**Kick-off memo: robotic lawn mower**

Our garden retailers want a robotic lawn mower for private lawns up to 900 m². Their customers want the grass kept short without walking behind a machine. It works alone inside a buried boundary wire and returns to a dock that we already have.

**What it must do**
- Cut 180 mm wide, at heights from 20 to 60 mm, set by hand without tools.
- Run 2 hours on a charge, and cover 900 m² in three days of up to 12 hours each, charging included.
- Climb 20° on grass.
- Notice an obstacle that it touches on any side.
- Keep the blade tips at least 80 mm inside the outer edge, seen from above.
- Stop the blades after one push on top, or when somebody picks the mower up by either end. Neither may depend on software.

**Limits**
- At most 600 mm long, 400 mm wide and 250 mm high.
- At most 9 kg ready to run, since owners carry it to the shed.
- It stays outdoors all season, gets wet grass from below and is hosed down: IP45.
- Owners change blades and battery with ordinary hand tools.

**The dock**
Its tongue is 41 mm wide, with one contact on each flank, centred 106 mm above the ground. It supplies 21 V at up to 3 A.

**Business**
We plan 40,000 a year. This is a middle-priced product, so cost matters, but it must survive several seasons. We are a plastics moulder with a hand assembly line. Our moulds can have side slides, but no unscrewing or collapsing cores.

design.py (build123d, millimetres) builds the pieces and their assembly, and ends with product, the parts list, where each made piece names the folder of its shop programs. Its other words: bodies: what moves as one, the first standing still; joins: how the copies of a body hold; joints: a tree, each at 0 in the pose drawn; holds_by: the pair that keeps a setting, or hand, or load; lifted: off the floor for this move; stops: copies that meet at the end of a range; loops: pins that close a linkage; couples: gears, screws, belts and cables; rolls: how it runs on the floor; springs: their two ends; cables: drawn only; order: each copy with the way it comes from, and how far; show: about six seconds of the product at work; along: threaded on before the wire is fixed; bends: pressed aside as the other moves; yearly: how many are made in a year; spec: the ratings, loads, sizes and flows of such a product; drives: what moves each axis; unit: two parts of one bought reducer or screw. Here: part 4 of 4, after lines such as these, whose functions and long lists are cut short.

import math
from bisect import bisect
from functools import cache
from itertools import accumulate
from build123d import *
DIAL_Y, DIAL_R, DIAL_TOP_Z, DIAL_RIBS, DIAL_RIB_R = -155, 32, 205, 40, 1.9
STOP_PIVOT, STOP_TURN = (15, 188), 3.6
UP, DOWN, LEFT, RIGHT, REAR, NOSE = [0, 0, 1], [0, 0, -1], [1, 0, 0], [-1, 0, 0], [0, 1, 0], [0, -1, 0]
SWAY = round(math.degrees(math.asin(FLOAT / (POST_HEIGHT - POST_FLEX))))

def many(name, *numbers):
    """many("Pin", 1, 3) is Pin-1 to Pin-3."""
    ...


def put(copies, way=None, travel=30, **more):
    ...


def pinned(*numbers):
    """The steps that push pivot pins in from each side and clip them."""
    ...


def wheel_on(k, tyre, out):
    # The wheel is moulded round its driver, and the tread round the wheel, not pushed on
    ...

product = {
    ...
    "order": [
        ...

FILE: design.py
        put("@caster bearing", DOWN, 50),
        {"group": "front plate", "steps": [
            put("Contact holder-1"), *(put(many(part, 1, 2), REAR) for part in ("Charging contact", "Solder tag", "Contact screw")), put("Front plate-1", DOWN), put(many("Holder screw", 1, 2), UP)]},
        put("@front plate", DOWN, 50), put(many("Plate screw", 1, 4), DOWN), put(many("Charge bung", 1, 2), path=[[0, 5.8, 0], [0, 0, 50]]),
        {"group": "caster", "steps": [put("Caster fork-1"), put("Caster wheel-1", DOWN, 60), put("Axle pin-1", LEFT, 40), put("Axle clip-1", UP, 15)]},
        {"group": "cutting unit", "steps": [
            put("Carrier-1"), put(["Spindle seal-1", *many("Motor O-ring", 1, 4)], UP), put(["Blade motor-1", "Blade rotor-1"], UP, 90), put(many("Motor screw, thread lock", 1, 4), DOWN),
            put("Blade hub-1", DOWN), put("Hub pin-1", NOSE), put("Pod O-ring-1", UP), put("Motor cover-1", UP, 60), put("Motor bung-2", UP), put(many("Motor cover screw", 1, 4), UP),
            put("Guard-1", DOWN), put(many("Guard screw", 1, 4), DOWN), put("Lower arm-1", NOSE, 100), *pinned(11, 12), put("Upper arm-1", UP), *pinned(7, 8), put(many("Arm bracket", 1, 2), NOSE), *pinned(1, 2, 5, 6),
            # The springs go on with the arms swung up, where they are shortest; then their pins pass through the hooks
            put("Lift spring-1", LEFT), put("Lift spring-2", RIGHT), *pinned(9, 10), *pinned(3, 4), put("Lift plunger-1", UP), put("Pivot pin-13", LEFT, 22), put("Pivot clip-13", UP, 8)]},
        put("@cutting unit", DOWN, 130), put(many("Bracket screw", 1, 4), DOWN), put("Motor bung-1", UP, 40), put("@caster", DOWN),
        put("Dial-1", UP, 60, turn={"at": [0, DIAL_Y, 0], "axis": UP, "angle": 180}), put("Dial cap-1", UP), put("Detent spring-1", UP, 40),
        {"group": "main board", "steps": [put("Board tray-1"), put("Main board-1", REAR), put(many("Board screw", 1, 4), REAR)]},
        put("@main board", UP, 80), put("Boundary board-1", UP, 50), put(["Rim seal-1", "Well seal-1"], UP, 90),
        {"group": "panel", "steps": [put("Panel board-1"), put(["Display-1", "Stop switch-1"], UP)]},
        {"group": "lid", "steps": [
            put("Lid-1"), put("Keypad-1", DOWN, 60), put(many("Electrode O-ring", 1, 2), UP), put(["Display window-1", "Switch cover-1", *many("Rain electrode", 1, 2)], UP), put(many("Rain receptacle", 1, 2), DOWN, 50),
            put("@panel", DOWN, 60), put(many("Panel screw", 1, 6), DOWN, 50), put("Stop spring-1", UP), put("Stop button-1", UP, 50), put("Stop pin-1", LEFT, 80)]},
        put("@lid", UP, 100), put(many("Lid screw", 1, 12), UP, 70),
        {"group": "cells", "steps": [put("Lower cell holder-1"), put(many("Cell", 1, 10), UP), put("Upper cell holder-1", UP), put(["Cell terminal-1", *many("Cell link", 1, 2)], DOWN),
                                     put(["Cell terminal-2", *many("Cell link", 3, 4)], UP), put("Cell pad-1", UP), put("Protection module-1", UP)]},
        {"group": "battery", "steps": [put("Battery case-1"), put("@cells", UP, 90), put("Battery cap-1", UP), put("Pack pad-1", UP)]},
        {"group": "battery cover", "steps": [put("Battery cover-1"), put("Battery seal-1", UP)]},
        put("@battery", DOWN, 100), put("@battery cover", DOWN), put(many("Battery screw", 1, 6), DOWN, 40),
        *wheel_on(1, "Left tread-1", LEFT), *wheel_on(2, "Right tread-1", RIGHT),
        *(put(many(part, 1, 4), UP, 80) for part in ("Post spring", "Swing rod", "Post cap", "Spring protector")),
        {"group": "shell", "steps": [
            put("Top cover-1"), put("Top trim-1", UP, 50), put(many("Trim screw", 1, 6), DOWN), put("Light strip-1", NOSE), put("Shell magnet-1", DOWN), put("Skirt-1", DOWN, 170),
            put(many("Cover screw", 1, 8), DOWN), put("Tail panel-1", DOWN), put(many("Tail screw", 1, 2), DOWN, 110), put(many("Ball socket", 1, 4), DOWN), put(many("Socket screw", 1, 4), DOWN)]},
        put("@shell", UP, 190),
        {"group": "disc", "steps": [put("Disc-1"), put(many("Disc insert", 1, 3), UP), put(many("Blade", 1, 3), DOWN), put(many("Blade screw, thread lock", 1, 3), DOWN)]},
        put("@disc", DOWN), put(many("Disc screw, thread lock", 1, 3), DOWN),
    ],
    "show": [
        {"move": {"height dial": 144}, "seconds": 1},
        {"move": {"height dial": -72}, "seconds": 1},
        {"move": {"roll": 600, "cutting disc": 3600}, "seconds": 1.8, "steady": True},
        {"move": {"bump": -SWAY, "cutting disc": 4200}, "seconds": 0.3, "steady": True},
        {"move": {"roll": 300, "bump": 0, "caster.turn": 180, "cutting disc": 6600}, "seconds": 1.2, "steady": True},
        {"move": {"stop": STOP_TURN, "cutting disc": 7200}, "seconds": 0.4},
        {"move": {"stop": 0}, "seconds": 0.3},
    ],
    "spec": {"size": [380, 530, 225], "grams": 7700, "volts": 18, "watts": 90, "ip": 45, "run_hours": 2},
}
